**Corded top-handle jigsaw for the home workshop**

**Who and why**
- Home users and light trades who cut curves and openings in worktops, boards, plastics and sheet metal.
- They change blades and cutting angles often, and work close to a drawn line.

**Goals**
- Cut a 38 mm kitchen worktop with the blade in the box.
- Speed adjustable from 1,000 to at least 2,500 strokes a minute, with at least five marked settings.
- Bevel cuts up to 45 degrees each way. A key may be used to change the angle.
- Blade changes without a tool.
- Trigger squeeze of 20 N at most, with a way to keep the saw running on long cuts.

**Must fit**
- Blades with the standard T-shank: 6.3 mm wide, 8.7 mm over the lugs, 1.2 to 1.45 mm thick.
- A vacuum hose with a 35 mm nozzle.
- UK mains: 230 V, 50 Hz, BS 1363 socket.

**Size and mass**
- With the blade out and the sole level: 270 mm long, 220 mm high and 90 mm wide at most, without the loose cord.
- 1.9 kg at most, without the cord.

**Loads and duty**
- Forward push by the user: up to 100 N.
- Pull along the blade when it snatches: up to 140 N.
- Ten minutes of cutting without a rest at 30 °C, in fine wood dust.
- Still safe after a 1 m drop onto concrete.

**Standards**
- IEC 62841-1 and 62841-2-11, double insulated (class II).

**Volume and maker**
- 100,000 a year.
- The maker is a power-tool plant with its own moulding, casting and metal shops.
- It cannot balance rotors.
- Assembly is by hand on a line, with screwdrivers and small presses.

---

**What the loads come to**

The blade must move up and down about 50 times a second, carry 140 N along its length and take 100 N of push from the front. With an 18 mm stroke, a steady 140 N on every upstroke is 140 × 0.018 × 50 = 126 W. A 550 W universal motor covers that with losses, and draws 550/230 = 2.4 A.

Each millimetre of stroke takes a millimetre from the depth that a given blade can cut. 18 mm still moves every tooth past six tooth pitches.

**Motor lying under the hand**

The motor can stand upright or lie lengthwise. Its shaft is 126.5 mm long. Upright, it would start above the base nuts at 27.5 mm, and a 33 mm finger gap and a 45 mm handle would follow: 232 mm, over the 220 allowed. Lying down with the handle above it, the saw is about 190 mm high.

The motor turns at 24,400 rpm. One gear step of 8 to 65 teeth gives 3,003 strokes a minute. A 12-tooth pinion would be stronger, but needs a gear of about 97 teeth, 69 mm across instead of 47. That widens the nose and hides the line. So I keep 8 teeth of module 0.7, with profile shift.

The price is a thin neck behind the pinion. At 140 N the crank torque is 1.26 N·m and the tooth force about 59 N. Over 12.5 mm that bends the 4.5 mm neck to 82 MPa before the notch effect. A 1 mm fillet eases the notch. At full motor power I estimate 290 MPa there against a fatigue limit near 345, still to be tested. The shaft is hardened 42CrMo4.

**Turning rotation into a stroke**

A connecting rod three cranks long (27 mm) would put its lower joint at 60 mm above the sole at the bottom of the stroke. The clamp's top rises to 66 mm. No room is left between them for a guide.

A roller in a cross slot needs no such length. The crank radius is 9 mm. The roller is 8.94 mm in a 9 mm slot. The bars beside the slot are 3.7 mm high and 2.94 mm thick; as a simple beam 28 mm long, one sees 146 MPa at 140 N. The rod is C45, blanked, hardened and ground.

Two sintered bronze blocks guide the rod, 48.5 mm apart between centres. It stays in both at each end of the stroke. At the top, the clamp stops 2 mm below the rib under the lower guide.

The moving parts weigh about 52 g: 0.052 × 0.009 × 314² = 46 N of shaking force. A lobe on the sintered gear balances a third. That leaves 31 N along the rod and adds 15 N across it.

One die-cast aluminium support carries both the front motor bearing and the gear axle, so one piece sets the 25.9 mm centre distance.

**Taking the push behind the blade**

Held by the rod alone, 100 N at the middle of a 38 mm worktop acts 91.5 mm below the lower guide. On a rod 2.94 mm thick that is 640 MPa at every push. A grooved wheel behind the blade, 9.4 mm above the sole, takes the force instead: 100 × 91.5/63.1 = 145 N. It is hardened bearing steel in a die-cast fork.

**Changing the blade by hand**

A set screw would hold the shank but needs a key. I use an eccentric lever. Its nose wedges under the shank's front lug and drives both shoulders into a V seat. A spring pushes it home, and a leaf steadies the shank sideways. Body and lever are metal injection moulded, because their pockets and cams would need many cuts. A clear polycarbonate guard covers the lever and swings up 65 degrees.

**Tilting the sole**

The base is 1.5 mm steel with a pressed saddle whose axis lies in the sole, so the cut line stays put as it tilts. Two M5 screws squeeze the saddle between the roller frame and the cases. Slackened, the base slides 2 mm forward off a peg, turns, and drops back into a notch at 0, 30 or 45 degrees.

**Keeping mains, grease and dust apart**

The cases are glass-filled nylon with 2.5 mm walls, split along the middle so that nearly everything lies in the left half. Ribs that meet at the seam wall off the gear room and the rod. The speed board's two lead holes are centred 9.6 mm behind the rod's rear face. A sleeve in the armature insulates the shaft a second time.

The fan draws air from the rear over the windings and throws it out at the sides; some goes up the nose past the triac's heat sink. Dust has its own duct under the motor. The hose tube narrows from 36 to 34 mm so that a 35 mm nozzle wedges half way in.

**Making 100,000 a year**

Cases, trigger, fan and covers are injection moulded, with draft and cored bosses. The grips are moulded over the cases. Support and roller frame are die cast, and the support's two bores are machined in one set-up. Gear and guide blocks are pressed and sintered, so they have few levels. Base, leaf and blade are stamped.

Bought in: motor windings, 608 and 626 bearings, the 6 A two-pole switch, potentiometer, trimmer, suppression parts, neon lamp, cord with plug, brushes, heat sink, lever pin, rivet, clip, washers and screws.

**Order of assembly**

1. Press armature, fan and bearings onto the shaft, with the stator slipped over.
2. Build up support, axle, gear and roller, and press the support onto the front bearing. Slide the guide blocks onto the rod, rivet the clamp to it, and hang its slot on the roller.
3. Fit lock button and chokes in the left case, then lay in drive, brushes, switch with trigger, speed board (its trimmer already set) and lamp.
4. Add capacitor, nuts, nose cover and cord, and finish the wiring; close with the right case and ten screws.
5. Screw on base and roller frame, then snap on the guard.

**Check against the brief**

- **38 mm worktop:** met for square cuts. At the top of the stroke the lowest tooth is 43 mm below the sole. Tilted to 45 degrees, the same blade parts only 43 × 0.707 = 30.4 mm. Thicker timber needs a longer blade; one of 120 mm reaches 63 mm. Whether the box must hold one for bevels is still to be asked of the buyer.
- **Speed:** six marks, met. The top speed of about 3,000 is to be tested. The low end hangs on the potentiometer: with no trimmer, its tolerance may put the slowest running speed near 1,700. So the speed board has a 1 MΩ trimmer across it and is timed for 250 kΩ. A potentiometer 20% off, at 376 or 564 kΩ, comes to that with 746 or 449 kΩ beside it. The trimmer is set on a test motor before the board goes in, since the closed cases cover it; that costs a part and a setting step. Whether the lowest mark then gives 1,000 on every saw is to be tested.
- **Bevel:** met; the slots allow 46 degrees each way.
- **Blade change without a tool:** guard and lever are shaped to open by finger; the force that frees the wedged nose is to be worked out.
- **T-shanks:** the mouth is 1.6 mm wide and takes them all. A leaf nose 1.2 mm above the slot's floor would barely touch the thinnest shank, so it sits at 1 mm and is pushed back 0.2 to 0.45 mm. As a plain cantilever 10.5 mm long and 0.6 mm thick, the leaf then sees 1.5 × 206,000 × 0.6 × 0.45/10.5² = 757 MPa; hardened spring steel yields near 1,300. The corner beside its tab sees more, so whether the leaf keeps its shape is to be tested. Rattle is to be tested.
- **Trigger:** estimated 8 to 15 N over 6 mm, to be tested. A side button locks it on.
- **Hose:** the fit is met; the hold is to be tested. A mouth of 34.9 mm would take a 35 mm nozzle only if its end tapers, so the mouth opens to 36 mm. A straight nozzle then goes in 24 × (36 − 35)/(36 − 34) = 12 mm before it wedges, and one 0.5 mm over size still goes in 6 mm. One of 36 mm does not enter, and one of 34 mm does not wedge. A straight one wedges only at its end, so its hold is to be tested as well as a tapered one's.
- **Mains:** met; the motor is wound for 230 V, and the plug is to BS 1363, fused at 5 A for 2.4 A.
- **Size:** met; about 234 × 190 × 70 mm of the 270 × 220 × 90 allowed, including the cord sleeve.
- **Mass:** about 1.6 kg by estimate, to be weighed.
- **100 N push and 140 N pull:** static stresses from the pull are low where worked above. The push bends the blade over the wheel to 100 × 28.4/(1.2 × 6.4²/6) = 347 MPa, low for hardened tool steel. The clamp's hold isn't shown: the pull acts 1 mm off the lever's pivot and tends to open it, so the spring force and friction needed must be worked out before release. Fatigue is to be tested.
- **Ten-minute run, drop and standards:** to be tested. The triac is the hot spot, at an estimated 110 °C of 125 allowed. Only its heat sink is in the model yet.

Weak spots still open:

- The gear runs on one ball bearing, which also takes a tilting moment of 140 × 0.0135 = 1.9 N·m. Its life and the gear's tilt are yet to be calculated.
- Shaft and fan are joined to the armature after it was balanced, and the plant cannot correct the rotor. An armature 0.01 mm off centre pulls with 0.3 × 0.00001 × 2,555² = 19.6 N, so the motor's maker should fit both and balance the whole.
- Spur teeth and the unbalanced share of the rod will be heard and felt; noise and vibration are not yet measured.
- The rod has no felt seal against dust. If the guides wear in the dust run, it needs one.

design.py (build123d, millimetres) builds the pieces and their assembly, and ends with product, the parts list, where each made piece names the folder of its shop programs. Its other words: bodies: what moves as one, the first standing still; joins: how the copies of a body hold; joints: a tree, each at 0 in the pose drawn; after: joints that move first; holds_by: the pair that keeps a setting, or hand, or load; lifted: off the floor for this move; stops: copies that meet at the end of a range; loops: pins that close a linkage; couples: gears, screws, belts and cables; springs: their two ends; cables: drawn only; order: each copy with the way it comes from, and how far; show: about six seconds of the product at work; stands: false if it is held, hung or bolted down; comes_out: pulls right out; along: threaded on before the wire is fixed; bends: pressed aside as the other moves; yearly: how many are made in a year; spec: the ratings, loads, sizes and flows of such a product; turn: leaves its place by turning. Part 1 of 2:

FILE: design.py
"""Corded top-handle jigsaw, 230 V 550 W. x runs from the toe of the base to the rear, z up from the sole;
at() lifts the whole until the blade's tip is on the floor.
The cases and the pieces that lie in their seam are drawn in the side view (X = x, Y = z, Z = depth to the left)."""
import math
from functools import cache
from itertools import accumulate

from build123d import *


SIDE = Rot(90, 0, 0)
ALONG = Rot(0, 90, 0)

# Cases: outer form
WALL, RIB, RIB_DRAFT = 2.5, 1.5, 0.6
FAR = 40  # beyond the widest place of a case
COLUMN = [(92, 0, 10, 18.5, 17, 21), (138, 0.15, 12.3, 21, 16.5, 20.3), (162.5, 0.3, 24, 33, 12.5, 15.5)]  # z, rise, front, crease x and depth, half width
HANDLE = [  # x, underside, top, half width, lower and upper rounding
    (32, 160, 181.5, 13.3, 6, 12), (44, 153, 185.5, 15.3, 6, 14), (56, 147, 188, 16.7, 6, 16), (68, 144.5, 188.7, 17, 6, 18),
    (80, 143, 188.3, 17, 6, 19), (92, 141.5, 187.3, 17, 6, 19), (102, 140.3, 186, 17, 6, 19), (110, 139.7, 184.5, 17, 6.5, 19),
    (118, 142.8, 182.7, 16.8, 12, 18), (128, 141.3, 180, 16.5, 14, 17), (140, 138.5, 176, 16.3, 14, 16),
    (152, 136, 171.5, 16, 13, 15), (162, 135.5, 167.5, 15.3, 12, 14), (171, 137, 162, 13.5, 10, 11), (177, 141, 155, 8, 6, 6)]
POST = [  # z, front, crease, rear, half width, slant of the front wall
    (96, 116, 145, 174.5, 20, 2), (103, 125, 149, 176.5, 19.5, 2), (110, 136.5, 153, 177.5, 18.5, 1.8), (118, 144, 155.5, 177.5, 17.5, 1.2),
    (128, 147.5, 157, 177.5, 17, 1), (138, 150, 158, 177.5, 16.6, 1), (148, 151, 159, 176.5, 14.5, 1), (157, 152, 159, 171, 9, 1)]
BARREL = [(10, 0), (10.3, 7.7), (48, 31.3), (58, 33.8), (80, 34), (95, 31.3), (101, 21.5), (104.5, 16.5), (106.8, 8), (107, 0)]  # z, depth
BARREL_TAPER = [(28, 0.72), (58, 0.97), (90, 1), (122, 1), (154, 0.98), (186, 0.9)]
BELLY = [(-5, 68), (19, 68), (44, 40), (46.5, 14), (113, 14), (131, 33), (156, 38), (174, 54), (181, 67), (179, 110), (68, 110), (48, 121), (-5, 121)]
CHIN = [(6, 12, 21, 76, 36, 0), (4, 17.5, 28, 78, 66, 0), (2, 20.5, 31, 80, 80, 0), (2, 20.5, 27.5, 69, 91.3, 0.47), (3.6, 15.8, 20, 63, 94, 0.47)]
BANDS = [(123, 6), (105.5, 4.8)]  # z, front
STRUT = [(11.5, 71), (11.5, 18), (14.5, 15.7), (27.8, 15.7), (37, 56), (30, 71)]  # its foot stands clear of the tilting base
STRUT_WINDOW = [(21.5, 50), (21.5, 23.5), (24.5, 24), (30.7, 51)]
STRUT_IN, STRUT_OUT = 8.3, 12.5
TUBE_Z, TUBE_BORE, TUBE_END, SOCKET = 41.5, 36, 200, (34, 24)  # for a 35 vacuum nozzle, which wedges as the bore narrows to 34 in 24
CORD_Z, CORD, COLLAR_END = 147, 6.5, 183
PANEL = [(56, 68), (58.5, 72.5), (124.5, 93), (161, 93.5), (173, 69), (169, 59), (154, 49.5), (73, 49.5)]
LOUVRE_FRAME = [(131.5, 94), (162.5, 94.5), (174.5, 69), (170.5, 58.5), (154.5, 48.5), (141.5, 49), (128, 85)]
LOUVRE_FIELD = [(136, 82), (138, 85.5), (160.5, 91.5), (171.5, 69.5), (168, 60), (159, 56), (146.5, 53.5)]
LOUVRES = [(144, 161.5, 85), (139.5, 166, 77.5), (142.5, 169, 69.5), (145.5, 167, 62)]  # from x, to x, z
FAN_SLOTS = [[(68, 90), (70.5, 78.5), (75, 80), (72.5, 91.5)], [(71, 73.5), (70, 54.5), (74.5, 50.5), (76, 74.5)]]
FAN_BARS = [88, 82, 68.5, 62.5, 57]
LABEL_AT, LABEL_SIZE, LABEL_DEPTH, LABEL_T = (105, 64), (52, 20), 33.3, 0.3
HOOD = [(30, 171), (53, 178), (56.5, 195), (30, 195)]
FINGER_PAD = [(115.5, 153.5), (119, 130), (148, 130), (146.5, 151), (142, 155.5), (118.5, 156.5)]  # moulded with the case
SHOULDER_GROOVE, SHOULDER_STEP = (69, 101.3, 138, 103.6), 17.5  # its upper side is a step at that depth; it ends at the foot of the rear post, whose wall stays whole
GRIP = [(57.3, 195), (53.8, 178), (39.5, 153), (45, 152.3), (52.5, 154), (59.5, 166.5), (81, 168), (99.5, 168), (103, 172), (101, 180.5), (105.5, 180),
        (111.5, 165), (148.5, 161), (155, 167), (158, 195)]
GRIP_WINDOWS = [
    [(53.5, 169.5), (56.5, 170.7), (59, 177), (71.5, 180.5), (77.5, 170), (59, 168.5)], [(45.5, 155.5), (49, 156.6), (53, 164), (55.5, 164), (51, 155.5), (46, 154.3)],
    [(80, 194), (83, 182), (89, 172), (90.8, 172), (85, 182.3), (82, 194)], [(88.5, 194), (91, 182), (96.5, 172), (98.3, 172), (93, 182.3), (90.5, 194)],
    [(112, 194), (111.5, 179), (116, 171.7), (142, 170), (146, 194)]]
GRIP_T = 1
GRIP_KEYS = [(55.5, 166.8, 15.3), (83, 171, 15.6), (118, 168, 15.2), (146, 163.5, 14)]  # x, z and floor of the pits that anchor it

# Cases: inside
CASE_SCREWS = [(13.5, 84), (23, 149.5), (43.5, 125.5), (59, 178), (155, 156), (168, 104), (163, 51), (84, 25.5), (54, 47), (169, 30)]
SCREW_SEAT, SPIGOT, LIP = 6, 1.5, 1.2
LIP_RUNS = [(38, 158, 170, 195), (0, 111.5, 30, 143), (0, 156, 30, 165), (0, 72, 8, 94), (55, 103, 156, 140), (115, 139, 156, 148), (170, 63, 185, 82), (170, 94, 185, 119)]
DUCT_ROOF = 38.5
CLAMP_X, CLAMP_PITCH, CLAMP_H = 166, 13, 5.5
LAMP_Z, CAPACITOR = 124, (118, 152, 136, 163)
LAMP_COVER = [(173, 4.5), (175, 4.5), (175, 3), (177.4, 3), (177.4, 4), (178.5, 4), (179.3, 2)]  # x, radius
COVER_Z, COVER_X = 104.5, 4

# Drive
MODULE, PINION_TEETH, GEAR_TEETH, SHIFT, BACKLASH = 0.7, 8, 65, 0.5, 0.05
MOTOR_Z = 70
GEAR_Z = MOTOR_Z + MODULE * ((PINION_TEETH + GEAR_TEETH) / 2 + SHIFT)
CRANK = 9
YOKE_Z = GEAR_Z - CRANK
GEAR_X, GEAR_HUB, GEAR_FACE, GEAR_SEAT, SEAT_DEPTH, PIN_D, PIN_DEPTH = 32, 6, 7, 21.98, 6.5, 5, 5
GEAR_BEARING_X = GEAR_X + GEAR_HUB + GEAR_FACE - SEAT_DEPTH
WEIGHT_R, WEIGHT_RISE = 20, 1.4  # the gear's counterweight balances a third of the rod, clamp and blade
SUPPORT_X, SUPPORT_T, SUPPORT_W, SUPPORT_Z, SUPPORT_SEAT, AXLE_D = 49, 13, 28, (56, 103), 21.98, 8
SHAFT_X, PINION_D, NECK_D, CORE_D, LEAD = 37.5, 7.5, 4.5, 9.03, 0.4
NECK_R = 1  # fillet at the foot of the neck, which the overhung pinion bends at every turn
SHAFT_STEPS = [(PINION_D, 9.5), (NECK_D, 17.5), (8.006, 24.5), (CORE_D, 120.5), (6.006, 126.5)]  # diameter, end; bearing seats k5
KNURL_END = 60  # the shaft is knurled under the fan and the armature's front
FRONT_BEARING_X, REAR_BEARING_X = (SHAFT_X + SHAFT_STEPS[i][1] for i in (1, 3))
FAN_X, FAN_D, FAN_BLADES, FAN_HUB = 67, 52, 20, 4.5
STACK_X, STACK, STATOR_D, STATOR_FLATS, TERMINAL = 90, 32, 58, 52, 17
BRUSH_X, COMMUTATOR_D, BRUSH, EAR, HOLDER_L = 145.5, 22, (7, 5, 10), (8.6, 6), 17
LINER_T, LINER_TAB = 0.4, (9, 11.8, 6)  # a brush's brass guide, and its terminal: from, to, height
CHOKES, CHOKE_DEPTH = [(BRUSH_X, MOTOR_Z + k * 24) for k in (1, -1)], 4.8  # each lies under its brush holder, over 10 from metal that can be touched
AXLE = [(0, -7), (3.7, -7), (4.003, -6.7), (4.003, 0), (5.5, 0), (5.5, 3.5), (4.015, 3.5), (4.015, 15), (3.7, 15.5), (0, 15.5)]  # radius, z
CRANK_PIN = [(0, 0), (2.1, 0), (2.508, 0.4), (2.508, 10), (2.1, 10.4), (0, 10.4)]
ROD_X, ROD_W, ROD_T, ROD_ENDS, RIVET_Z, PLAY = 28.5, 10, 3, (37, 125.5), 43, 0.06
ROLLER_D, ROLLER_L, ROLLER_BORE, ROLLER_FLANGE, SLOT_SPARE, RIVET_HOLE = 9, 5.2, 5.1, (12, 1.5), 0.5, 3.1
BLOCK, BLOCK_Z = (9, 18, 6), (69.5, 118)

# Blade and its clamp; the shank is a standard T-shank
BLADE_T, BLADE_BACK, BLADE_W, BLADE_TOP, BLADE_L, TOOTH, TEETH, GULLET = 1.4, 33.5, 8, 35, 100, 3, 25, 1.6
SHANK_W, TANG_W, LUG, LUG_Z, LUG_H = 6.3, 4, 1.2, 26.3, 3.4
FLEAM, RELIEF, RELIEF_FROM = 60, 0.1, (27.5, 15)  # behind the teeth the blade is ground thinner
PIVOT, CAM_OFFSET, LEVER_OPEN, LEVER_T, CLAMP_W = (22.6, 22.3), 1, 18, 4, 9
LEVER_FRONT = (13, 14.5)  # x of its pad and its top; a proud lug holds it up to 8 degrees forward, which leaves 0.7 to the shut guard
CLAMP_FOOT, CLAMP_SPRING, TONGUE = 20, (16.2, 16.2, 26), (2.4, 3.3)  # the slot's mouth; the spring's x, foot and head; the tongue's thickness and left face
LEAF_T, LEAF_R, LEAF_SLOPE, LEAF_TAIL, LEAF_NOSE = 0.6, 2.4, 35, 3.4, (28, BLADE_T / 2 - 0.4)  # the nose is 1 above the slot's floor, to press on a shank of 1.2 too
LEAF_X, LEAF_Z = (23, 28, 33.4), (37.5, 38.5, 47.5)  # its front at root and nose, and its back; the relief under its foot, and its top
LEAF_LEDGE = 1.5  # its tab stands on this flat ledge of the clamp body, which keeps it from turning on the rivet

# Base
BASE_L, BASE_W, BASE_H, BASE_T, BASE_CORNER = 150, 66, 6, 1.5, 6
SADDLE_R, SADDLE_X, ARCH_X, TILT, BASE_SHIFT = 20, (54, 114), (53, 117), 46, 2  # it swings a degree past the last notch
BASE_SCREWS, NOTCHES, NOTCH_D = (70, 98), (-45, -30, 0, 30, 45), 3.2
BEAD = (28, 133, 26)  # from x, to x, y
FENCE_SLOT, ARCH_DOOR = (6.5, 2.4, 16.5, 4.4), 16.5
MOUTH = [(5, 10.5, 1.5), (44, 10.5, 3), (47.5, ARCH_DOOR, 1), (ARCH_X[0], ARCH_DOOR, 0)]  # x, y, radius
FRAME_Z, SHOE_W, FORK_IN, FORK_OUT, CHEEK_R, WASHER_T = 13.5, 21, 2.5, 4.7, 4.2, 1.2
FRAME_X = (34.7, 51, 56, 112, 118)  # nose, end of the fork, ends of the shoe, tail
FRAME_PEGS, PEG_D = (50.2, SADDLE_X[1]), 3.1  # they locate the frame in the cases
GUIDE_X, GUIDE_Z = 37.2, 9.4
GUIDE_D, GUIDE_W, GUIDE_BORE, GROOVE = 12, 4.6, 4, (7, 1.6)
WHEEL_AXLE = [(0, 1.2), (2.9, 1.2), (3.2, 0.9), (3.2, 0), (1.97, 0), (1.97, -9.65), (1.6, -9.65), (1.6, -10.3), (1.97, -10.3), (1.97, -11.3), (0, -11.3)]
NUT, NUT_T, NUT_Z = 14, 5, 22.5
GUARD_PIVOT, GUARD_T, GUARD_OPEN, PINCH = (17, 62), 1.5, 65, 0.15
GUARD_FOOT = [(8.5, 11.5), (11.8, 15), (11.8, 17), (15, 17)]  # y, z; its corners stand clear of the tilting base

# Controls
WHEEL_AT, WHEEL_D, WHEEL_W, WHEEL_TURN, WHEEL_LUG = (40.5, 166.3), 28, 8, 112, (10, 40)  # the stop lug's radius and angle
BOARD = [(33.5, 131), (57, 131), (57, 166), (51, 173), (38.5, 173), (38.5, 166), (33.5, 164)]
BOARD_DEPTH, BOARD_T, BOARD_SCREW, BOARD_PEG, BOARD_PADS = 5, 1.6, (54, 157), (36, 140), [(39.6, 135), (39.6, 145.5)]  # live copper stays 8 from the rod
SINK = (43.5, 132, 52.5, 149)  # behind the triac, in the air that the fan sends up the nose
TRIMMER, TRIMMER_LEGS = (45, 160.5, 52, 167.5), [(47.2, 161.5), (49.7, 164), (47.2, 166.5)]  # its legs end inside the speed wheel's rim
TRIGGER_X, TRIGGER_W, TRIGGER_TOP, TRIGGER_TRAVEL, TRIGGER_WALL, TRIGGER_SEAT = (61.5, 110.5), 14, 151.4, 6, 1.6, 137.5
TRIGGER_FACE = [(64, 128.5), (69, 134), (75, 136.4), (86, 133.7), (98, 133), (107, 131.3)]
TRIGGER_RAIL, RAIL_PLAY = (103.5, 109.5, 170), 0.25  # from x, to x, top; play a side where the drafted ribs come nearest
SWITCH, SWITCH_W, PLUNGER_X, POLES = (69, 159, 91, 176), 16, 84, (170.5, 164)
LOCK_AT, LOCK_TRAVEL, WELL_FLOOR, BUTTON_D, BUTTON_FACE = (97.3, 157), 3.6, 14, 10.5, 22.5
LOCK_PIN = [(0, -1), (2.1, -1), (2.3, -0.8), (2.3, 0), (1.54, 0), (1.54, 8.7), (1.3, 9), (0, 9)]  # radius, z; knurled in the button
SLEEVE = [(3.8, -5.7), (8.7, -5.7), (8.7, -2.7), (7.25, -2.7), (7.25, 1), (5.6, 47), (6.4, 48), (6.4, 50), (5.2, 51), (CORD / 2, 51)]

# Springs: outside, wire, fitted length
BRUSH_COIL, CLAMP_COIL = (4.6, 0.35, HOLDER_L - BRUSH[2]), (4, 0.6, CLAMP_SPRING[2] - CLAMP_SPRING[1])
TRIGGER_COIL, LOCK_COIL = (9, 0.8, SWITCH[1] - TRIGGER_SEAT), (7.4, 0.5, BUTTON_FACE - 1.5 - WELL_FLOOR)
PLUG_AT = (262, 25, BLADE_TOP - BLADE_L + 10)


def inset(points, by):
    """The polygon with each side moved inward, by one amount or by one for each side."""
    by = by if isinstance(by, list) else [by] * len(points)
    sides = [Vector(*b) - Vector(*a) for a, b in zip(points, points[1:] + points[:1])]
    turn = math.copysign(1, sum(Vector(*p).cross(s).Z for p, s in zip(points, sides)))
    out = []
    for i, p in enumerate(points):
        u, v = sides[i - 1].normalized(), sides[i].normalized()
        sine = u.cross(v).Z
        step = (v * by[i - 1] - u * by[i]) / sine if abs(sine) > 1e-6 else Vector(-v.Y, v.X) * by[i]
        out.append((p[0] + turn * step.X, p[1] + turn * step.Y))
    return out


def tan(degrees):
    return math.tan(math.radians(degrees))


def prism(points, low=-1, high=FAR, draft=1.5, wall=0, at=0):
    """A drafted extrusion along Z that has the given outline at Z = at; draft may differ from side to side."""
    draft = draft if isinstance(draft, list) else [draft] * len(points)
    rings = [[(*p, z) for p in inset(points, [wall + (z - at) * tan(a) for a in draft])] for z in (low, high)]
    return Solid.make_loft([Wire.make_polygon(ring) for ring in rings], ruled=True)


def slab(points, half, draft=1):
    """An extrusion to both sides of the seam, drafted from it."""
    one = prism(points, 0, half, draft)
    return one.fuse(one.mirror(Plane.XY))


def rect(x0, y0, x1, y1):
    return [(x0, y0), (x1, y0), (x1, y1), (x0, y1)]


def peg(at, d, low=-1, high=FAR, draft=-RIB_DRAFT):
    """A round boss or pin along Z, d across at its low end."""
    place = Plane((*at, low))
    return Solid.make_cone(d / 2, d / 2 - (high - low) * tan(draft), high - low, place) if draft else Solid.make_cylinder(d / 2, high - low, place)


def rib(x0, y0, x1, y1, low=-1):
    return prism(rect(x0, y0, x1, y1), low, draft=-RIB_DRAFT)


def notch(x0, y0, x1, y1, depth):
    return prism(rect(x0, y0, x1, y1), high=depth, draft=RIB_DRAFT, at=depth)


def cell(x0, y0, x1, y1, depth, rests=1):
    """Ribs round a box that lies in the seam, and ribs under it."""
    ring = rib(x0 - RIB, y0 - RIB, x1 + RIB, y1 + RIB) - prism(rect(x0, y0, x1, y1), -2, FAR + 1, RIB_DRAFT, at=depth)
    steps = [(k + 1) / (rests + 1) for k in range(rests)]
    if x1 - x0 > y1 - y0:
        return ring.fuse(*[rib((x := x0 + s * (x1 - x0)) - RIB / 2, y0 - 1, x + RIB / 2, y1 + 1, depth) for s in steps])
    return ring.fuse(*[rib(x0 - 1, (y := y0 + s * (y1 - y0)) - RIB / 2, x1 + 1, y + RIB / 2, depth) for s in steps])


def turned(profile, z, angle=180):
    """A body of revolution, or its left half, about a lengthwise axis at height z; the profile is (x, radius)."""
    face = Face(Wire.make_polygon([(x, z + r, 0) for x, r in [(profile[0][0], 0), *profile, (profile[-1][0], 0)]]))
    return Solid.revolve(face, angle, Axis((0, z, 0), (1, 0, 0)))


def bore(x0, x1, d, z):
    return turned([(x0, d / 2), (x1, d / 2)], z)


def section(poles, spans, wall, z=0, rise=0, x=None):
    """Half a section from seam to seam, of Bezier spans: a plan at height z + rise * x, or a cross cut at x."""
    ring = inset(poles + [(u, -d) for u, d in poles[-2:0:-1]], wall)[:len(poles)]
    spots = [Vector(u, z + rise * u, d) if x is None else Vector(x, u, d) for u, d in ring]
    ends = [0, *accumulate(spans)]
    edges = [Edge.make_line(*spots[a:b + 1]) if b - a == 1 else Edge.make_bezier(*spots[a:b + 1]) for a, b in zip(ends, ends[1:])]
    return Wire([*edges, Edge.make_line(spots[-1], spots[0])])


# Each body of the case takes a wall t: 0 gives its outside, WALL its room, and less than 0 a raised skin.
@cache
def column(t):
    plans = [section([(f, 0), (f + 0.6, 0.45 * c), (f + 0.4 * (k - f), 0.8 * c), (k, c), (k + 5, c + 0.6 * (w - c)), (k + 9, w), (k + 14, w),
                      (50, w), (54, w - 3), (58, w - 6.5), (60.2, 0.35 * w), (60.5, 0)], (3, 3, 2, 3), t, z - t * (z > 150), rise)
             for z, rise, f, k, c, w in COLUMN]
    return Solid.make_loft(plans, ruled=True)


@cache
def handle(t):
    cuts = [section([(a, 0), (a + 0.3, 0.65 * w), (a + 0.35 * p, w), (a + p, w), (b - q, w), (b - 0.42 * q, w), (b - 0.6, 0.55 * w), (b, 0)], (3, 1, 3), t, x=x)
            for x, a, b, w, p, q in HANDLE]
    return Solid.make_loft(cuts) & prism([(32.5, 120), (190, 120), (190, 200), (33.5, 200)], wall=t if t > 0 else t / 4, draft=3)


@cache
def post(t):
    plans = []
    for z, f, k, r, w, slant in POST:
        f += t * (slant - 1)
        plans.append(section([(f, 0), (f + 0.4, 0.45 * w), (f + 0.45 * (k - f), 0.85 * w), (k, w), (r - 9, w - 0.8), (r - 3, w - 1.3), (r - 0.3, 0.55 * w), (r, 0)], (3, 1, 3), t, z))
    return Solid.make_loft(plans)


@cache
def barrel(t):
    body = Solid.make_loft([section([(z, d * k) for z, d in BARREL], (1, 1, 3, 1, 3), t, x=x) for x, k in BARREL_TAPER])
    return body & prism([(0, 0), (218, 0), (176.5, 120), (0, 120)], draft=[0, 30, 0, 0], wall=1.15 * t)


def chin(t):
    plans = [section([(f, 0), (f + 0.8, 0.5 * a), (f + 7, 0.8 * a), (f + 15, a), (f + 23, a + 0.6 * (w - a)), (f + 31, w), (f + 39, w),
                      (r - 10, w), (r - 0.5, 0.6 * w), (r, 0)], (3, 3, 3), t, z - 0.7 * t * (rise > 0), rise)
             for f, a, w, r, z, rise in CHIN]
    return Solid.make_loft(plans, ruled=True)


def band(z, front, t):
    k = 0.8 * t
    rows = [(13.5, 14.5, 18, z - 3 + k), (front, 18.8, 22, z + k), (front + 0.7, 18.8, 22, z + 8 - k), (13.7, 14.5, 18, z + 11 - k)]
    return Solid.make_loft([section([(f, 0), (f + 1.2, 0.45 * c), (f + 0.45 * (20 - f), 0.8 * c), (20, c), (30, w), (32, 12), (32.5, 0)], (3, 1, 1, 1), t, h, 0.27)
                            for f, c, w, h in rows], ruled=True)


@cache
def hull(t):
    with BuildPart() as body:
        add([barrel(t), chin(t)])
        add(prism(BELLY, draft=[2, 2, 3, 1, 3, 4, 4, 4, 3, 2, 9, 2, 2], wall=t), mode=Mode.INTERSECT)
        for part in column(t), handle(t), post(t), *(band(z, front, t) for z, front in BANDS):
            add(part)
        add(prism(rect(COVER_X, 90 - t, 20 + t, 110.5 + t / 3), 0, 7 - t, [2, 2, 2, 10], t))  # seat of the nose cover
        add(prism(rect(2.6, 69.5, 16, 84), 0, 6.5 - t, [2, 2, 2, 14], t))  # pod under the chin
    return body.part


def tube(t):
    neck = SOCKET[0] / 2 + WALL - t
    r = neck + (TUBE_BORE - SOCKET[0]) / 2 * (1 + t / SOCKET[1])  # the bore has its full width at the mouth itself
    return turned([(120 + t, neck - 3.5), (138, neck), (TUBE_END - SOCKET[1], neck), (TUBE_END + t, r), (TUBE_END + 0.4 + t, 1)], TUBE_Z)

def lip(outer, inner, low, high, spare=0):
    """A strip of the wall along the seam, between two depths under the skin."""
    outline, inside = (hull(t).faces().sort_by(Axis.Z)[0] for t in (outer, inner))
    runs = Sketch() + [Face(Wire.make_polygon(inset(rect(*run), -spare)[::-1])) for run in LIP_RUNS]
    return [Solid.extrude(Pos(Z=low) * face, (0, 0, high - low)) for face in ((outline - inside) & runs).faces()]


def grip_keys():
    return [peg((x, z), 2.5, floor, 20, -2) for x, z, floor in GRIP_KEYS]

@cache
def outside():
    """What the two cases have in common on the outside."""
    with BuildPart() as skin:
        add(hull(0))
        add(tube(0))
        add(turned([(160, 12), (COLLAR_END - 5, 11.7), (COLLAR_END - 1.5, 10.7), (COLLAR_END, 9), (COLLAR_END + 0.2, 1)], CORD_Z))
        add(prism(STRUT, 0, STRUT_OUT, at=STRUT_IN))
        add(peg(GUARD_PIVOT, 3.8, STRUT_IN, STRUT_OUT + 1.4, 0))
        add(barrel(-1) & prism(PANEL, 26, 37, 20, at=33))
        add(barrel(-1.8) & (prism(LOUVRE_FRAME, 26, 37, 4, at=33) - prism(LOUVRE_FIELD, 25, 38, -10, at=33)))
        for x in BASE_SCREWS:
            add(barrel(-0.8) & prism([(x + 2, 29), (x + 10, 29), (x + 17, 38), (x + 9, 38)], 12, 30, 3, at=22))
        add(post(-1.2) & prism([(148, 99), (182, 99), (182, 117)], 0, 24, [2, 2, 20], at=18))
        add(handle(-0.8) & prism(HOOD, high=20, at=14))
        add(handle(-0.8) & prism(FINGER_PAD, high=20, at=16).cut(*[rib(x, 125, x + 1.5, 148) for x in (124, 131.5, 139)]))
        add(prism(rect(*SHOULDER_GROOVE), SHOULDER_STEP, 25, -2, at=20) - barrel(0.8), mode=Mode.SUBTRACT)
        add(grip_keys(), mode=Mode.SUBTRACT)
        add(prism(STRUT_WINDOW, STRUT_IN - 1, 14, -2, at=STRUT_IN), mode=Mode.SUBTRACT)
        for x0, x1, z in LOUVRES:
            add(prism([(x0 + 0.8, z - 1.4), (x1, z - 1.4), (x1 - 0.8, z + 1.4), (x0, z + 1.4)], 27.5, 37, [-20, -2, -10, -2], at=30), mode=Mode.SUBTRACT)
        bars = [prism(rect(60, z - 0.7, 85, z + 0.7), 20, 31.8, at=31) for z in FAN_BARS]
        add([prism(slot, 27, 37, -2, at=32).cut(*bars) for slot in FAN_SLOTS], mode=Mode.SUBTRACT)
        with BuildSketch(Plane((*LABEL_AT, LABEL_DEPTH))):
            RectangleRounded(LABEL_SIZE[0] + 0.6, LABEL_SIZE[1] + 0.6, 1.8)
        extrude(amount=3, mode=Mode.SUBTRACT)
    return skin.part


def stator_seat():
    stack = bore(STACK_X - 1, STACK_X + STACK + 1, STATOR_D, MOTOR_Z) & notch(STACK_X, 30, STACK_X + STACK, 110, STATOR_FLATS / 2)
    return [stack, bore(STACK_X - 4, STACK_X + STACK + 4, STATOR_D - 4.5, MOTOR_Z) & notch(80, 30, 130, 110, STATOR_FLATS / 2 - 2.5)]


@cache
def ribs():
    """The ribs that both cases have, with the ways through them."""
    rear, (lower, upper), (front, back), cap = SUPPORT_X + SUPPORT_T, BLOCK_Z, TRIGGER_X, ROD_ENDS[1] + 2 * CRANK + 1.5
    with BuildPart() as web:
        add(rib(44, DUCT_ROOF, 160, DUCT_ROOF + RIB))
        add(rib(44, NUT_Z - 1.8, 123, NUT_Z - 0.3))  # floor of the duct
        add([rib(x, 10, x + 2.2, NUT_Z - 1) for x in (56, 62.8, 75, 90.8, 103, 109)])  # seat of the saddle
        add([cell(x - NUT / 2, NUT_Z, x + NUT / 2, NUT_Z + NUT_T, NUT / 2) for x in BASE_SCREWS])
        add(cell(SUPPORT_X, SUPPORT_Z[0], rear, SUPPORT_Z[1], SUPPORT_W / 2, 2))
        add(rib(rear + 0.4, DUCT_ROOF + 1, rear + RIB, SUPPORT_Z[1] + 1))  # gear room: rear, roof, floor; above the support the fan's air passes up to the triac
        add(rib(SUPPORT_X - RIB + 0.1, SUPPORT_Z[1] + 1, SUPPORT_X + 0.1, upper + BLOCK[2] + 1))
        add(rib(5, upper + BLOCK[2] + 0.3, SUPPORT_X, upper + BLOCK[2] + RIB))
        add([rib(ROD_X + 2.7, upper + BLOCK[2] + 1, ROD_X + 2.7 + RIB, cap + RIB), rib(10, cap, ROD_X + 3.5, cap + RIB - 0.1)])  # walls the rod off from the mains
        add(prism([(8, lower - 0.2), (8, lower - RIB), (35.4, lower - RIB), (35.4, 60), (38.5, 56), (38.5, 43), (40, 43), (40, 56.5), (36.9, 60.5), (36.9, lower - 0.2)], draft=-RIB_DRAFT))
        add([cell(ROD_X - BLOCK[0] / 2, z, ROD_X + BLOCK[0] / 2, z + BLOCK[2], BLOCK[1] / 2) for z in BLOCK_Z])
        add(rib(78, DUCT_ROOF + 1, 78 + RIB, 108))  # fan baffle
        add([rib(x - RIB, DUCT_ROOF + 1, x + RIB, 108) for x in (STACK_X, STACK_X + STACK)])
        add(cell(REAR_BEARING_X - 0.5, MOTOR_Z - 9.2, REAR_BEARING_X + 6.5, MOTOR_Z + 9.2, 8, 2))  # the rear bearing floats 0.5 each way
        add([rib(REAR_BEARING_X - 1.8, MOTOR_Z + k * 9.8, REAR_BEARING_X + 7.8, MOTOR_Z + k * 11.7) for k in (-1, 1)])
        add([cell(*SWITCH, SWITCH_W / 2, 2), cell(*CAPACITOR, 3)])
        add([prism(rect(x, 138, x + 1.8, TRIGGER_TOP - RIB), draft=-RIB_DRAFT, at=TRIGGER_W / 2) for x in (front - 2.05, back + 0.25)])
        add([prism(rect(x, TRIGGER_TOP + TRIGGER_TRAVEL + 0.5, x + RIB, TRIGGER_RAIL[2] + 1), 4.5, draft=-RIB_DRAFT, at=TRIGGER_W / 2)
             for x in (TRIGGER_RAIL[0] - RIB - RAIL_PLAY, TRIGGER_RAIL[1] + RAIL_PLAY)])
        add([rib(80, SWITCH[3] + 1, 80 + RIB, 190), rib(141, 135, 141 + RIB, 180), rib(146, 131, 180, 131 + RIB)])  # they hold the leads
        add(rib(CASE_SCREWS[-1][0] - RIB / 2, 22, CASE_SCREWS[-1][0] + RIB / 2, 27))
        add(rib(COLLAR_END - 7.2, CORD_Z - 11, COLLAR_END - 5.7, CORD_Z + 11))
        ways = [bore(44, 51, 12, GEAR_Z), bore(44, 51, 10, MOTOR_Z), bore(60, 66, 19, MOTOR_Z), bore(76, 82, 42, MOTOR_Z), *stator_seat(),
                bore(REAR_BEARING_X - 3, REAR_BEARING_X + 1, 16, MOTOR_Z), bore(REAR_BEARING_X + 1, REAR_BEARING_X + 6.9, 13, MOTOR_Z),
                bore(REAR_BEARING_X - 0.5, REAR_BEARING_X + 6.5, 19, MOTOR_Z), bore(170, COLLAR_END, CORD + 2, CORD_Z),
                notch(ROD_X - 2, 60, ROD_X + 2, 130, ROD_W / 2 + 0.5), notch(PLUNGER_X - 5, 155, PLUNGER_X + 5, SWITCH[1] + 1, 5),
                notch(SWITCH[0] - 3, POLES[1] - 2, SWITCH[2] + 3, POLES[0] + 2, 3), notch(CAPACITOR[0] - 3, 154, CAPACITOR[0] + 1, 161, 1.5),
                notch(78, 178.5, 84, 182, 6), notch(139, 163.5, 145, 167.5, 7), notch(154, 129, 158, 135, 7),
                notch(ROD_X + 1, lower + BLOCK[2] - 1, ROD_X + 7, lower + BLOCK[2] + 3, 7.5),  # for the counterweight
                *(Solid.make_cylinder(d / 2, 16, Plane((x, 15, 0), z_dir=(0, 1, 0))) for xs, d in ((BASE_SCREWS, 5.8), (FRAME_PEGS, PEG_D)) for x in xs)]
        for way in ways:
            add(way, mode=Mode.SUBTRACT)
    return web.part


@cache
def room():
    with BuildPart() as space:
        add(hull(WALL))
        add(tube(WALL) - prism([(110, DUCT_ROOF + 0.3), (156.5, DUCT_ROOF + 0.3), (174, 54.4), (181, 67), (110, 67)], draft=-RIB_DRAFT))
        add(bore(40, 122, 2 * SADDLE_R + 0.8, 0))  # the saddle bears on the ribs alone
        add(notch(ROD_X - 2.5, 96, ROD_X + 2.5, 115, 18))  # for the rod's yoke at the top of its stroke
        add(turned([(160, 9), (COLLAR_END - 2.7, 9), (COLLAR_END - 2.5, 1)], CORD_Z))
    return space.part


@cache
def mouths():
    """Openings across the seam."""
    return [bore(50, 112, 2 * SADDLE_R + 0.08, 0), prism([(10, 5), (38.2, 5), (38.2, 55.8), (35.1, 59.8), (35.1, 67.6), (10, 67.6)], high=STRUT_IN, draft=RIB_DRAFT, at=STRUT_IN),
            bore(GEAR_X + GEAR_HUB - 0.8, SUPPORT_X - 2.2, 48.2, GEAR_Z), notch(COVER_X + 2.6, COVER_Z - 4.7, 9, COVER_Z + 4.7, 4.2),
            notch(COVER_X + 3.6, COVER_Z + 3, 14.5, COVER_Z + 5.4, 4.5),  # the nose cover's seat is open to the band above it
            notch(42, 25, 51, 28.5, 12), notch(42, 32, 51, 36.5, 17),
            notch(TRIGGER_X[0] - 0.2, 125, TRIGGER_X[1] + 0.2, 149, TRIGGER_W / 2 + 0.25), peg(WHEEL_AT, WHEEL_D + 1.2, high=WHEEL_W / 2 + 0.4, draft=1),
            bore(170, 190, 14.5, CORD_Z), turned(LAMP_COVER, LAMP_Z), bore(COVER_X - 1, COVER_X + 4, 4.2, COVER_Z),
            notch(176, 84, 185, 86.5, 12), notch(176, 89.5, 185, 92, 12), notch(ROD_X - 2, 60, ROD_X + 2, BLOCK_Z[0], ROD_W / 2 + 0.5)]


def holder_screws():
    return [(BRUSH_X + i * EAR[0], MOTOR_Z + k * (COMMUTATOR_D / 2 + EAR[1])) for i in (-1, 1) for k in (-1, 1)]


def clamp_screws():
    return [(CLAMP_X, CORD_Z + k * CLAMP_PITCH / 2) for k in (-1, 1)]


@cache
def left_forms():
    """The left case as its outside, the hollow in it, and the spigots and the lip that reach across the seam."""
    with BuildPart() as skin:
        add(outside())
        add(peg(LOCK_AT, 20.5, 15.5, 20, 22))
        add([peg(LOCK_AT, 11, WELL_FLOOR, 21, -1), peg(LOCK_AT, 11, 18.3, 21, -45)], mode=Mode.SUBTRACT)
    small = [(at, RIB) for at in holder_screws()] + [(BOARD_SCREW, BOARD_DEPTH + BOARD_T)]
    with BuildPart() as web:
        add(ribs())
        add([peg(at, 7.4) for at in CASE_SCREWS])
        add([peg(at, 4.5, low) for at, low in small])
        add([peg(at, 6.2) for at in clamp_screws()])
        add(rib(CLAMP_X - 1, CORD_Z - 5, CLAMP_X + 1, CORD_Z + 5) - bore(160, 170, CORD, CORD_Z))
        add(rib(41, 169, 49, 169 + RIB, BOARD_DEPTH + BOARD_T))
        add([peg(BOARD_PEG, 2.25, BOARD_DEPTH - 1), rib(BOARD_PEG[0] - RIB / 2, BOARD_PEG[1] - 4, BOARD_PEG[0] + RIB / 2, BOARD_PEG[1] + 4, BOARD_DEPTH + BOARD_T)])
        add([part for x, z in CHOKES for part in (peg((x, z), 3.7, CHOKE_DEPTH), rib(x - 4, z - RIB / 2, x + 4, z + RIB / 2, CHOKE_DEPTH + 5))])
        add([rib(x, MOTOR_Z - 2, x + RIB, MOTOR_Z + 2, 21) for x in (130, 133.8)])  # they keep the neutral lead off the commutator
        add(peg(LOCK_AT, 14.6, WELL_FLOOR - 2, 18) - peg(LOCK_AT, 3.3, draft=0))
        add([peg(at, 3, -2, draft=RIB_DRAFT) for at in CASE_SCREWS], mode=Mode.SUBTRACT)
        add([peg(at, 1.9, low - 1, low + 8, RIB_DRAFT) for at, low in small] + [peg(at, 2.5, -2, 11, RIB_DRAFT) for at in clamp_screws()], mode=Mode.SUBTRACT)
    spigots = [peg(at, 7.2, -SPIGOT, 0, -3) - peg(at, 3, -2, draft=RIB_DRAFT) for at in CASE_SCREWS] + lip(WALL / 2, WALL - 0.1, -LIP, 0)
    return skin.part, (room() - web.part).fuse(*mouths()), spigots


@cache
def right_forms():
    """The same for the right case, before it is mirrored."""
    # It has the left case's form and the wells for the screws
    with BuildPart() as skin:
        add(outside())
        add([peg(at, 7.2, SCREW_SEAT) for at in CASE_SCREWS], mode=Mode.SUBTRACT)
    with BuildPart() as web:
        add(ribs())
        add([peg(at, 10.4) for at in CASE_SCREWS])
        add(rib(BASE_SCREWS[0] + NUT / 2 + 1, NUT_Z - 1, BASE_SCREWS[1] - NUT / 2 - 1, NUT_Z + NUT_T + 1))  # joins the boss between the nuts to their pockets
        add(peg(WHEEL_AT, 10.4, WHEEL_W / 2 + 0.5) - peg(WHEEL_AT, 7.35, 0, draft=RIB_DRAFT))
        for way in -1, 1:  # the speed wheel's stops
            add(Pos(*WHEEL_AT) * Rot(0, 0, way * WHEEL_TURN - WHEEL_LUG[1]) * rib(4.4, way * 1.5, WHEEL_LUG[0] + 1.8, way * 3.5, WHEEL_W / 2 + 0.5))
        add([peg(at, 3.8, -2, SCREW_SEAT + 1, 0) for at in CASE_SCREWS], mode=Mode.SUBTRACT)
    seats = [peg(at, 7.7, -1, SPIGOT + 0.1, 3) for at in CASE_SCREWS] + lip(WALL / 2 - 0.1, WALL + 0.4, -1, LIP + 0.2, 0.3)
    return skin.part, (room() - web.part).fuse(*mouths(), *seats), []


def make_left_case():
    skin, hollow, spigots = left_forms()
    with BuildPart() as case:
        add(skin)
        add(hollow, mode=Mode.SUBTRACT)
        add(spigots)
    return case.part


def make_right_case():
    skin, hollow, _ = right_forms()
    with BuildPart() as case:
        add(skin)
        add(hollow, mode=Mode.SUBTRACT)
    return case.part.mirror(Plane.XY)


@cache
def grip_outside(screw=False):
    windows = [prism(window, -2, FAR + 1, -1, at=8) for window in GRIP_WINDOWS] + [peg(CASE_SCREWS[3], 8, 2)] * screw
    return handle(-GRIP_T).fuse(column(-GRIP_T)) & prism(GRIP, draft=1, at=14).cut(*windows)


def make_left_grip(screw=False):
    with BuildPart() as grip:
        add(grip_outside(screw))
        add(handle(0).fuse(column(0)).cut(*grip_keys()), mode=Mode.SUBTRACT)
    return grip.part


def make_right_grip():
    return make_left_grip(screw=True).mirror(Plane.XY)


def make_label():
    with BuildPart() as label:
        with BuildSketch():
            RectangleRounded(*LABEL_SIZE, 1.5)
        extrude(amount=LABEL_T)
    return label.part


def spun(profile):
    """A body of revolution about Z; the profile is (radius, z)."""
    with BuildPart() as body:
        with BuildSketch(Plane.XZ):
            Polygon(*profile, align=None)
        revolve(axis=Axis.Z)
    return body.part


def ring(outer, inner, length):
    return spun(rect(inner / 2, 0, outer / 2, length))


def coil(outer, wire, length):
    return ring(outer, outer - 2 * wire, length)


def make_nose_cover():
    return spun([(0, -2.4), (4, -2), (5.2, -1), (5.2, -0.2), (2, 0), (2, WALL + 0.2), (4, WALL + 0.4), (4, WALL + 1.6), (1, WALL + 1.8), (0, WALL + 1.8)])


def make_lamp_cover():
    profile = [(r, x - 173) for x, r in LAMP_COVER]
    return spun([(2, 0), *profile, (0, profile[-1][1]), (0, 4.5), (2, 4.5)])


def make_lamp():
    return spun([(0, -7), (1.9, -7), (1.9, 3), (1, 4), (0, 4)])


def make_sleeve():
    return spun(SLEEVE)


def make_cord_clamp():
    with BuildPart() as clamp:
        with BuildSketch():
            SlotCenterToCenter(CLAMP_PITCH, 6.5, rotation=90)
        extrude(amount=CLAMP_H, taper=1)
        with Locations((0, 0, -1)):
            Cylinder(CORD / 2, 10, rotation=(0, 90, 0), mode=Mode.SUBTRACT)
        with GridLocations(0, CLAMP_PITCH, 1, 2):
            Hole(1.6)
    return clamp.part


def make_plug():
    with BuildPart() as plug:
        with BuildSketch():
            Polygon((0, -24), (26, -24), (50, -10), (50, 10), (26, 24), (0, 24), align=None)
            fillet(vertices(), 7)
        extrude(amount=PLUG_AT[2] - BLADE_TOP + BLADE_L, both=True)
        with Locations((0, 0, plug.part.bounding_box().max.Z)):  # pins to BS 1363
            with Locations((16, -11.1), (16, 11.1)):
                Box(4, 6.35, 17.7, align=(Align.CENTER, Align.CENTER, Align.MIN))
            with Locations((38.2, 0)):
                Box(8, 4, 22.7, align=(Align.CENTER, Align.CENTER, Align.MIN))
    return plug.part


def teeth(count, shift, tip, phase=0):
    """A face with involute teeth of 20 degrees."""
    pitch = MODULE * count / 2
    base, root = pitch * math.cos(math.radians(20)), pitch + MODULE * (shift - 1.25)

    def half(r):
        pressure = math.acos(min(base / r, 1))
        return math.degrees((MODULE * (math.pi / 2 + 2 * shift * tan(20)) - BACKLASH) / (2 * pitch) + tan(20) - math.radians(20) - math.tan(pressure) + pressure)

    def spot(r, angle):
        return Vector(r, 0).rotate(Axis.Z, angle)

    start, step, edges = max(base, root), 360 / count, []
    radii = [start + (tip - start) * k for k in (0, 0.45, 1)]
    for mid in (phase + k * step for k in range(count)):
        edges += [Edge.make_three_point_arc(*(spot(r, mid + side * half(r)) for r in radii)) for side in (-1, 1)]
        edges.append(Edge.make_three_point_arc(*(spot(tip, mid + side * half(tip)) for side in (-1, 0, 1))))
        edges.append(Edge.make_three_point_arc(spot(start, mid + half(start)), spot(root, mid + step / 2), spot(start, mid + step - half(start))))
    return Face(Wire(edges))


def make_shaft():
    (tip, a), (neck, b), (front, c), (core, d), (rear, e) = ((size / 2, end) for size, end in SHAFT_STEPS)
    with BuildPart() as shaft:
        extrude(teeth(PINION_TEETH, SHIFT, tip), a, dir=(0, 0, 1))
        add(spun([(0, a), (neck, a), (neck, b), (front - LEAD, b), (front, b + LEAD), (front, c), (core - LEAD / 2, c), (core, c + LEAD / 2),
                  (core, d - LEAD), (core - LEAD, d), (rear, d), (rear, e - LEAD), (rear - LEAD, e), (0, e)]))
        fillet(shaft.edges().filter_by(GeomType.CIRCLE).filter_by_position(Axis.Z, b - 0.1, b + 0.1).sort_by(SortBy.RADIUS)[0], NECK_R)
    return shaft.part


def weight(land):
    """The outline of the counterweight, opposite the crank pin."""
    with BuildSketch() as plan:
        Circle(WEIGHT_R - land)
        split(bisect_by=Plane.YZ.offset(-1 - land), keep=Keep.BOTTOM)
        fillet(vertices().group_by(Axis.X)[-1], 2 - land)
    return plan.sketch


def make_gear(seat=GEAR_SEAT, pin=PIN_D):
    back = GEAR_HUB + GEAR_FACE
    with BuildPart() as gear:
        extrude(Pos(Z=GEAR_HUB) * teeth(GEAR_TEETH, 0, MODULE * (GEAR_TEETH / 2 + 1), 180 / GEAR_TEETH), GEAR_FACE, dir=(0, 0, 1))
        with BuildSketch():
            add(weight(0))
            Circle(GEAR_SEAT / 2 + 2.5)
            with Locations((CRANK, 0)):
                Circle(PIN_D / 2 + 4.5)
            fillet([v for v in vertices() if abs(math.hypot(v.X, v.Y) - GEAR_SEAT / 2 - 2.5) < 0.01], 2)
        extrude(amount=GEAR_HUB)
        extrude(weight(0.8), -WEIGHT_RISE, taper=8)
        add([peg((0, 0), seat, back - SEAT_DEPTH, back, 0), peg((0, 0), 15, back - SEAT_DEPTH - 0.4, back - SEAT_DEPTH, -10)], mode=Mode.SUBTRACT)  # for bearing 608
        add(peg((CRANK, 0), pin, 0, PIN_DEPTH, 0), mode=Mode.SUBTRACT)
    return gear.part

def make_crank_pin():
    return spun(CRANK_PIN)


def make_roller():
    r, (flange, thick) = (ROLLER_D - PLAY) / 2, ROLLER_FLANGE
    return spun([(ROLLER_BORE / 2, 0), (flange / 2, 0), (flange / 2, thick), (r, thick), (r, ROLLER_L - 0.3), (r - 0.3, ROLLER_L), (ROLLER_BORE / 2, ROLLER_L)])

def make_gear_axle():
    return spun(AXLE)


def support_forms(seat=SUPPORT_SEAT, hole=AXLE_D):
    """The support as its outside and the hollows in it; the rear face is Z = 0 and the rotor is the Z axis."""
    low, top, axle, side = (*(MOTOR_Z - z for z in (*SUPPORT_Z, GEAR_Z)), SUPPORT_W / 2)
    with BuildPart() as block:
        with BuildSketch():
            with Locations(((low + top) / 2, 0)):
                RectangleRounded(low - top, 2 * side, 4)
        extrude(amount=-SUPPORT_T, taper=1.5)
    with BuildPart() as hollow:
        with BuildSketch():
            with Locations(((top - 11) / 2, 0)):
                RectangleRounded(-top - 16, 2 * side - 5, 1.5)
        extrude(amount=3 - SUPPORT_T, taper=3)
        add([peg((axle, 0), AXLE_D + 6.6, -10, 0, 3), prism(rect(top, -4, axle, 4), -10, 0, 3)], mode=Mode.SUBTRACT)
        cored = 3 * (seat < SUPPORT_SEAT)
        add(peg((0, 0), seat - 14 * tan(cored), -7, 0, -cored))  # for bearing 608
        add([peg((0, 0), 16, -10, -7, -5), peg((0, 0), 10, -SUPPORT_T, -10, -5)])
        add(peg((axle, 0), hole, -SUPPORT_T, 0, -cored / 2))
    return block.part, hollow.part


def make_support():
    block, hollow = support_forms()
    with BuildPart() as support:
        add(block)
        add(hollow, mode=Mode.SUBTRACT)
    return support.part


def make_fan():
    front, r = FRONT_BEARING_X + 7 - FAN_X, CORE_D / 2 - 0.045
    with BuildPart() as fan:
        add(spun([(r, front), (6.2, front), (6.4, 0), (FAN_D / 2, 0), (FAN_D / 2, 1.6), (6.6, 1.6), (6.5, FAN_HUB), (r, FAN_HUB)]))
        with PolarLocations(0, FAN_BLADES):
            add(prism(rect(16, -0.7, FAN_D / 2 - 0.2, 0.7), 1.6, 9.5, 1, at=1.6))
    return fan.part


def make_armature():
    return spun([(4.5, FAN_X + FAN_HUB - STACK_X), (6, FAN_X + FAN_HUB - STACK_X), (6, -10), (12, -10), (15.5, -7), (15.5, 0), (17.5, 0), (17.5, STACK), (15.5, STACK), (15.5, STACK + 7), (9, STACK + 14), (9, STACK + 16),
                 (COMMUTATOR_D / 2, STACK + 16), (COMMUTATOR_D / 2, STACK + 30), (4.5, STACK + 30)])


def make_stator():
    with BuildPart() as stator:
        with BuildSketch():
            Circle(STATOR_D / 2)
            Rectangle(STATOR_D, STATOR_FLATS, mode=Mode.INTERSECT)
            Circle(18, mode=Mode.SUBTRACT)
            RectangleRounded(22, STATOR_FLATS - 9, 4, mode=Mode.SUBTRACT)
        extrude(amount=STACK)
        with BuildSketch(Plane.XY.offset(-10)):  # field coils
            Circle(25.5)
            Circle(19, mode=Mode.SUBTRACT)
            Rectangle(60, 27, mode=Mode.INTERSECT)
        extrude(amount=STACK + 20)
        with Locations((0, 0, STACK)), GridLocations(2 * TERMINAL, 2 * TERMINAL, 2, 2):
            Cylinder(1.4, 6, align=(Align.CENTER, Align.CENTER, Align.MIN))
    return stator.part


def bearing(inner, outer, width, race):
    shielded = spun([(race / 2 + 0.1, 0.3), (outer / 2 - 2, 0.3), (outer / 2 - 2, 0), (outer / 2, 0), (outer / 2, width), (outer / 2 - 2, width),
                     (outer / 2 - 2, width - 0.3), (race / 2 + 0.1, width - 0.3)])
    return ring(race, inner, width), shielded


def brush_tunnel(wall=0):
    """The room for a brush, or with a wall the outside of its liner; Y runs outward from the commutator."""
    with BuildPart() as tunnel:
        with BuildSketch(Plane.XZ.offset(-HOLDER_L)):
            RectangleRounded(BRUSH[0] + 0.1 + 2 * wall, BRUSH[1] + 0.1 + 2 * wall, LINER_T + wall)
        extrude(amount=HOLDER_L - RIB)
    return tunnel.part


def lead_window():
    return prism(rect(1, 0, 8, HOLDER_L), -10, -BRUSH[1] / 2 - 0.05, 1, at=-BRUSH[1] / 2)


def make_brush_liner():
    x, z, (start, end, high) = BRUSH[0] / 2 + 0.05, BRUSH[1] / 2 + 0.05, LINER_TAB
    with BuildPart() as liner:
        add(brush_tunnel(LINER_T))
        add([brush_tunnel(), prism(rect(1, 0, 8, HOLDER_L), -10, LINER_T - z, 0)], mode=Mode.SUBTRACT)
        add([prism(rect(x, RIB, x + LINER_T, HOLDER_L), -z, 0, 0), prism(rect(x, start, x + LINER_T, end), -z - high, -z, 0)])
    return liner.part


def make_brush_holder():
    with BuildPart() as holder:
        add(slab(rect(-5.6, RIB, 5.6, HOLDER_L + RIB), 4.6))
        with BuildSketch():
            with Locations((0, EAR[1])):
                SlotCenterToCenter(2 * EAR[0], 5.6)
        extrude(amount=RIB, both=True)
        add([brush_tunnel(LINER_T), make_brush_liner(), lead_window()], mode=Mode.SUBTRACT)
        with Locations((0, EAR[1])), GridLocations(2 * EAR[0], 0, 2, 1):
            Cylinder(1.2, 10, mode=Mode.SUBTRACT)
    return holder.part


def make_brush():
    with BuildPart() as brush:
        Box(BRUSH[0], BRUSH[2], BRUSH[1], align=(Align.CENTER, Align.MIN, Align.CENTER))
        chamfer(brush.edges().filter_by(Axis.Y), 0.3)
    return brush.part


def rod_outline(stock=0):
    """Corners (x, y, radius) of the rod, about the middle of its slot."""
    w, (low, top) = (ROD_W - PLAY) / 2 + stock, (z - YOKE_Z for z in ROD_ENDS)
    h, end = ROLLER_D / 2 + 3.7, CRANK + SLOT_SPARE + ROLLER_D / 2 + 3.3
    half = [(w, low, 1.5), (w, -h, 1.5), (end, -h, 8), (end, h, 8), (w, h, 1.5), (w, top, 1.5)]
    return half + [(-x, y, r) for x, y, r in half[::-1]]


def rounded(corners):
    """A face from corners (x, y, radius)."""
    with BuildSketch() as plan:
        Polygon(*[c[:2] for c in corners], align=None)
        for x, y, r in corners:
            if r:
                fillet(plan.vertices().sort_by_distance((x, y, 0))[0], r)
    return plan.sketch


def make_rod():
    with BuildPart() as rod:
        with BuildSketch():
            add(rounded(rod_outline()))
            SlotCenterToCenter(2 * (CRANK + SLOT_SPARE), ROLLER_D, mode=Mode.SUBTRACT)
            with Locations((0, RIVET_Z - YOKE_Z)):
                Circle(RIVET_HOLE / 2, mode=Mode.SUBTRACT)
        extrude(amount=(ROD_T - PLAY) / 2, both=True)
    return rod.part


def make_guide_block(stock=0):
    with BuildPart() as block:
        with BuildSketch():
            RectangleRounded(BLOCK[0], BLOCK[1], 0.8)
            Rectangle(ROD_T - stock, ROD_W - stock, mode=Mode.SUBTRACT)
        extrude(amount=BLOCK[2])
    return block.part


def blade_teeth():
    """For each tooth the gullet below it and its tip; the steep faces look up."""
    front, first = BLADE_BACK - BLADE_W, BLADE_TOP - BLADE_L + 4
    return [((front + GULLET, z - TOOTH + 0.3), (front, z)) for z in (first + k * TOOTH for k in range(TEETH))]


def shank_head(spare=0):
    """The shank from the outer corner of its front lug over the tang to that of its rear lug; spare widens all but the shoulders."""
    lug, mid = SHANK_W / 2 + LUG + spare, BLADE_BACK - SHANK_W / 2
    half = [(lug, LUG_Z + LUG_H - spare), (TANG_W / 2 + spare, LUG_Z + LUG_H + SHANK_W / 2 + LUG - TANG_W / 2 - spare), (TANG_W / 2 + spare, BLADE_TOP + 6 * spare)]
    return [(mid - x, z) for x, z in half] + [(mid + x, z) for x, z in half[::-1]]


def blade_outline():
    tip, neck = BLADE_TOP - BLADE_L, BLADE_BACK - SHANK_W
    shank = [(neck, LUG_Z), (neck - LUG, LUG_Z + LUG), *shank_head(), (BLADE_BACK + LUG, LUG_Z + LUG), (BLADE_BACK, LUG_Z)]
    points = [p for tooth in blade_teeth() for p in tooth]
    return [*points, (neck, points[-1][1] + 0.3), *shank, (BLADE_BACK, tip + 6), (BLADE_BACK - 3.5, tip)]


def blade_bevels():
    """Edge, height and angle of each ground face: the teeth left and right in turn."""
    return [([tip, [0.3 * a + 0.7 * b for a, b in zip(tip, gullet)]], (-1) ** (k + 1) * BLADE_T / 2, (-1) ** k * FLEAM) for k, (gullet, tip) in enumerate(blade_teeth())]


def make_blade():
    with BuildPart() as blade:
        with BuildSketch():
            Polygon(*blade_outline(), align=None)
        extrude(amount=BLADE_T / 2, both=True)
        for (a, b), z, angle in blade_bevels():
            way, rise = Vector(*b) - Vector(*a), math.copysign(BLADE_T / 2, angle) - z
            inward, foot = Vector(-way.Y, way.X).normalized(), Vector(*a, z)
            wedge = Wire.make_polygon([foot, foot + (0, 0, rise), foot + (0, 0, rise) + inward * (rise / tan(angle))])
            add(Solid.extrude(Face(wedge), way + way.normalized() * 0.5), mode=Mode.SUBTRACT)
        with Locations((0, 0, BLADE_T / 2), (0, 0, -BLADE_T / 2)):
            add(prism(rect(*RELIEF_FROM, BLADE_BACK + 1, BLADE_TOP - BLADE_L - 1), -RELIEF, RELIEF, 0), mode=Mode.SUBTRACT)
    return blade.part


def swung(point, about, angle):
    return tuple((Vector(*point) - Vector(*about)).rotate(Axis.Z, angle) + Vector(*about))[:2]
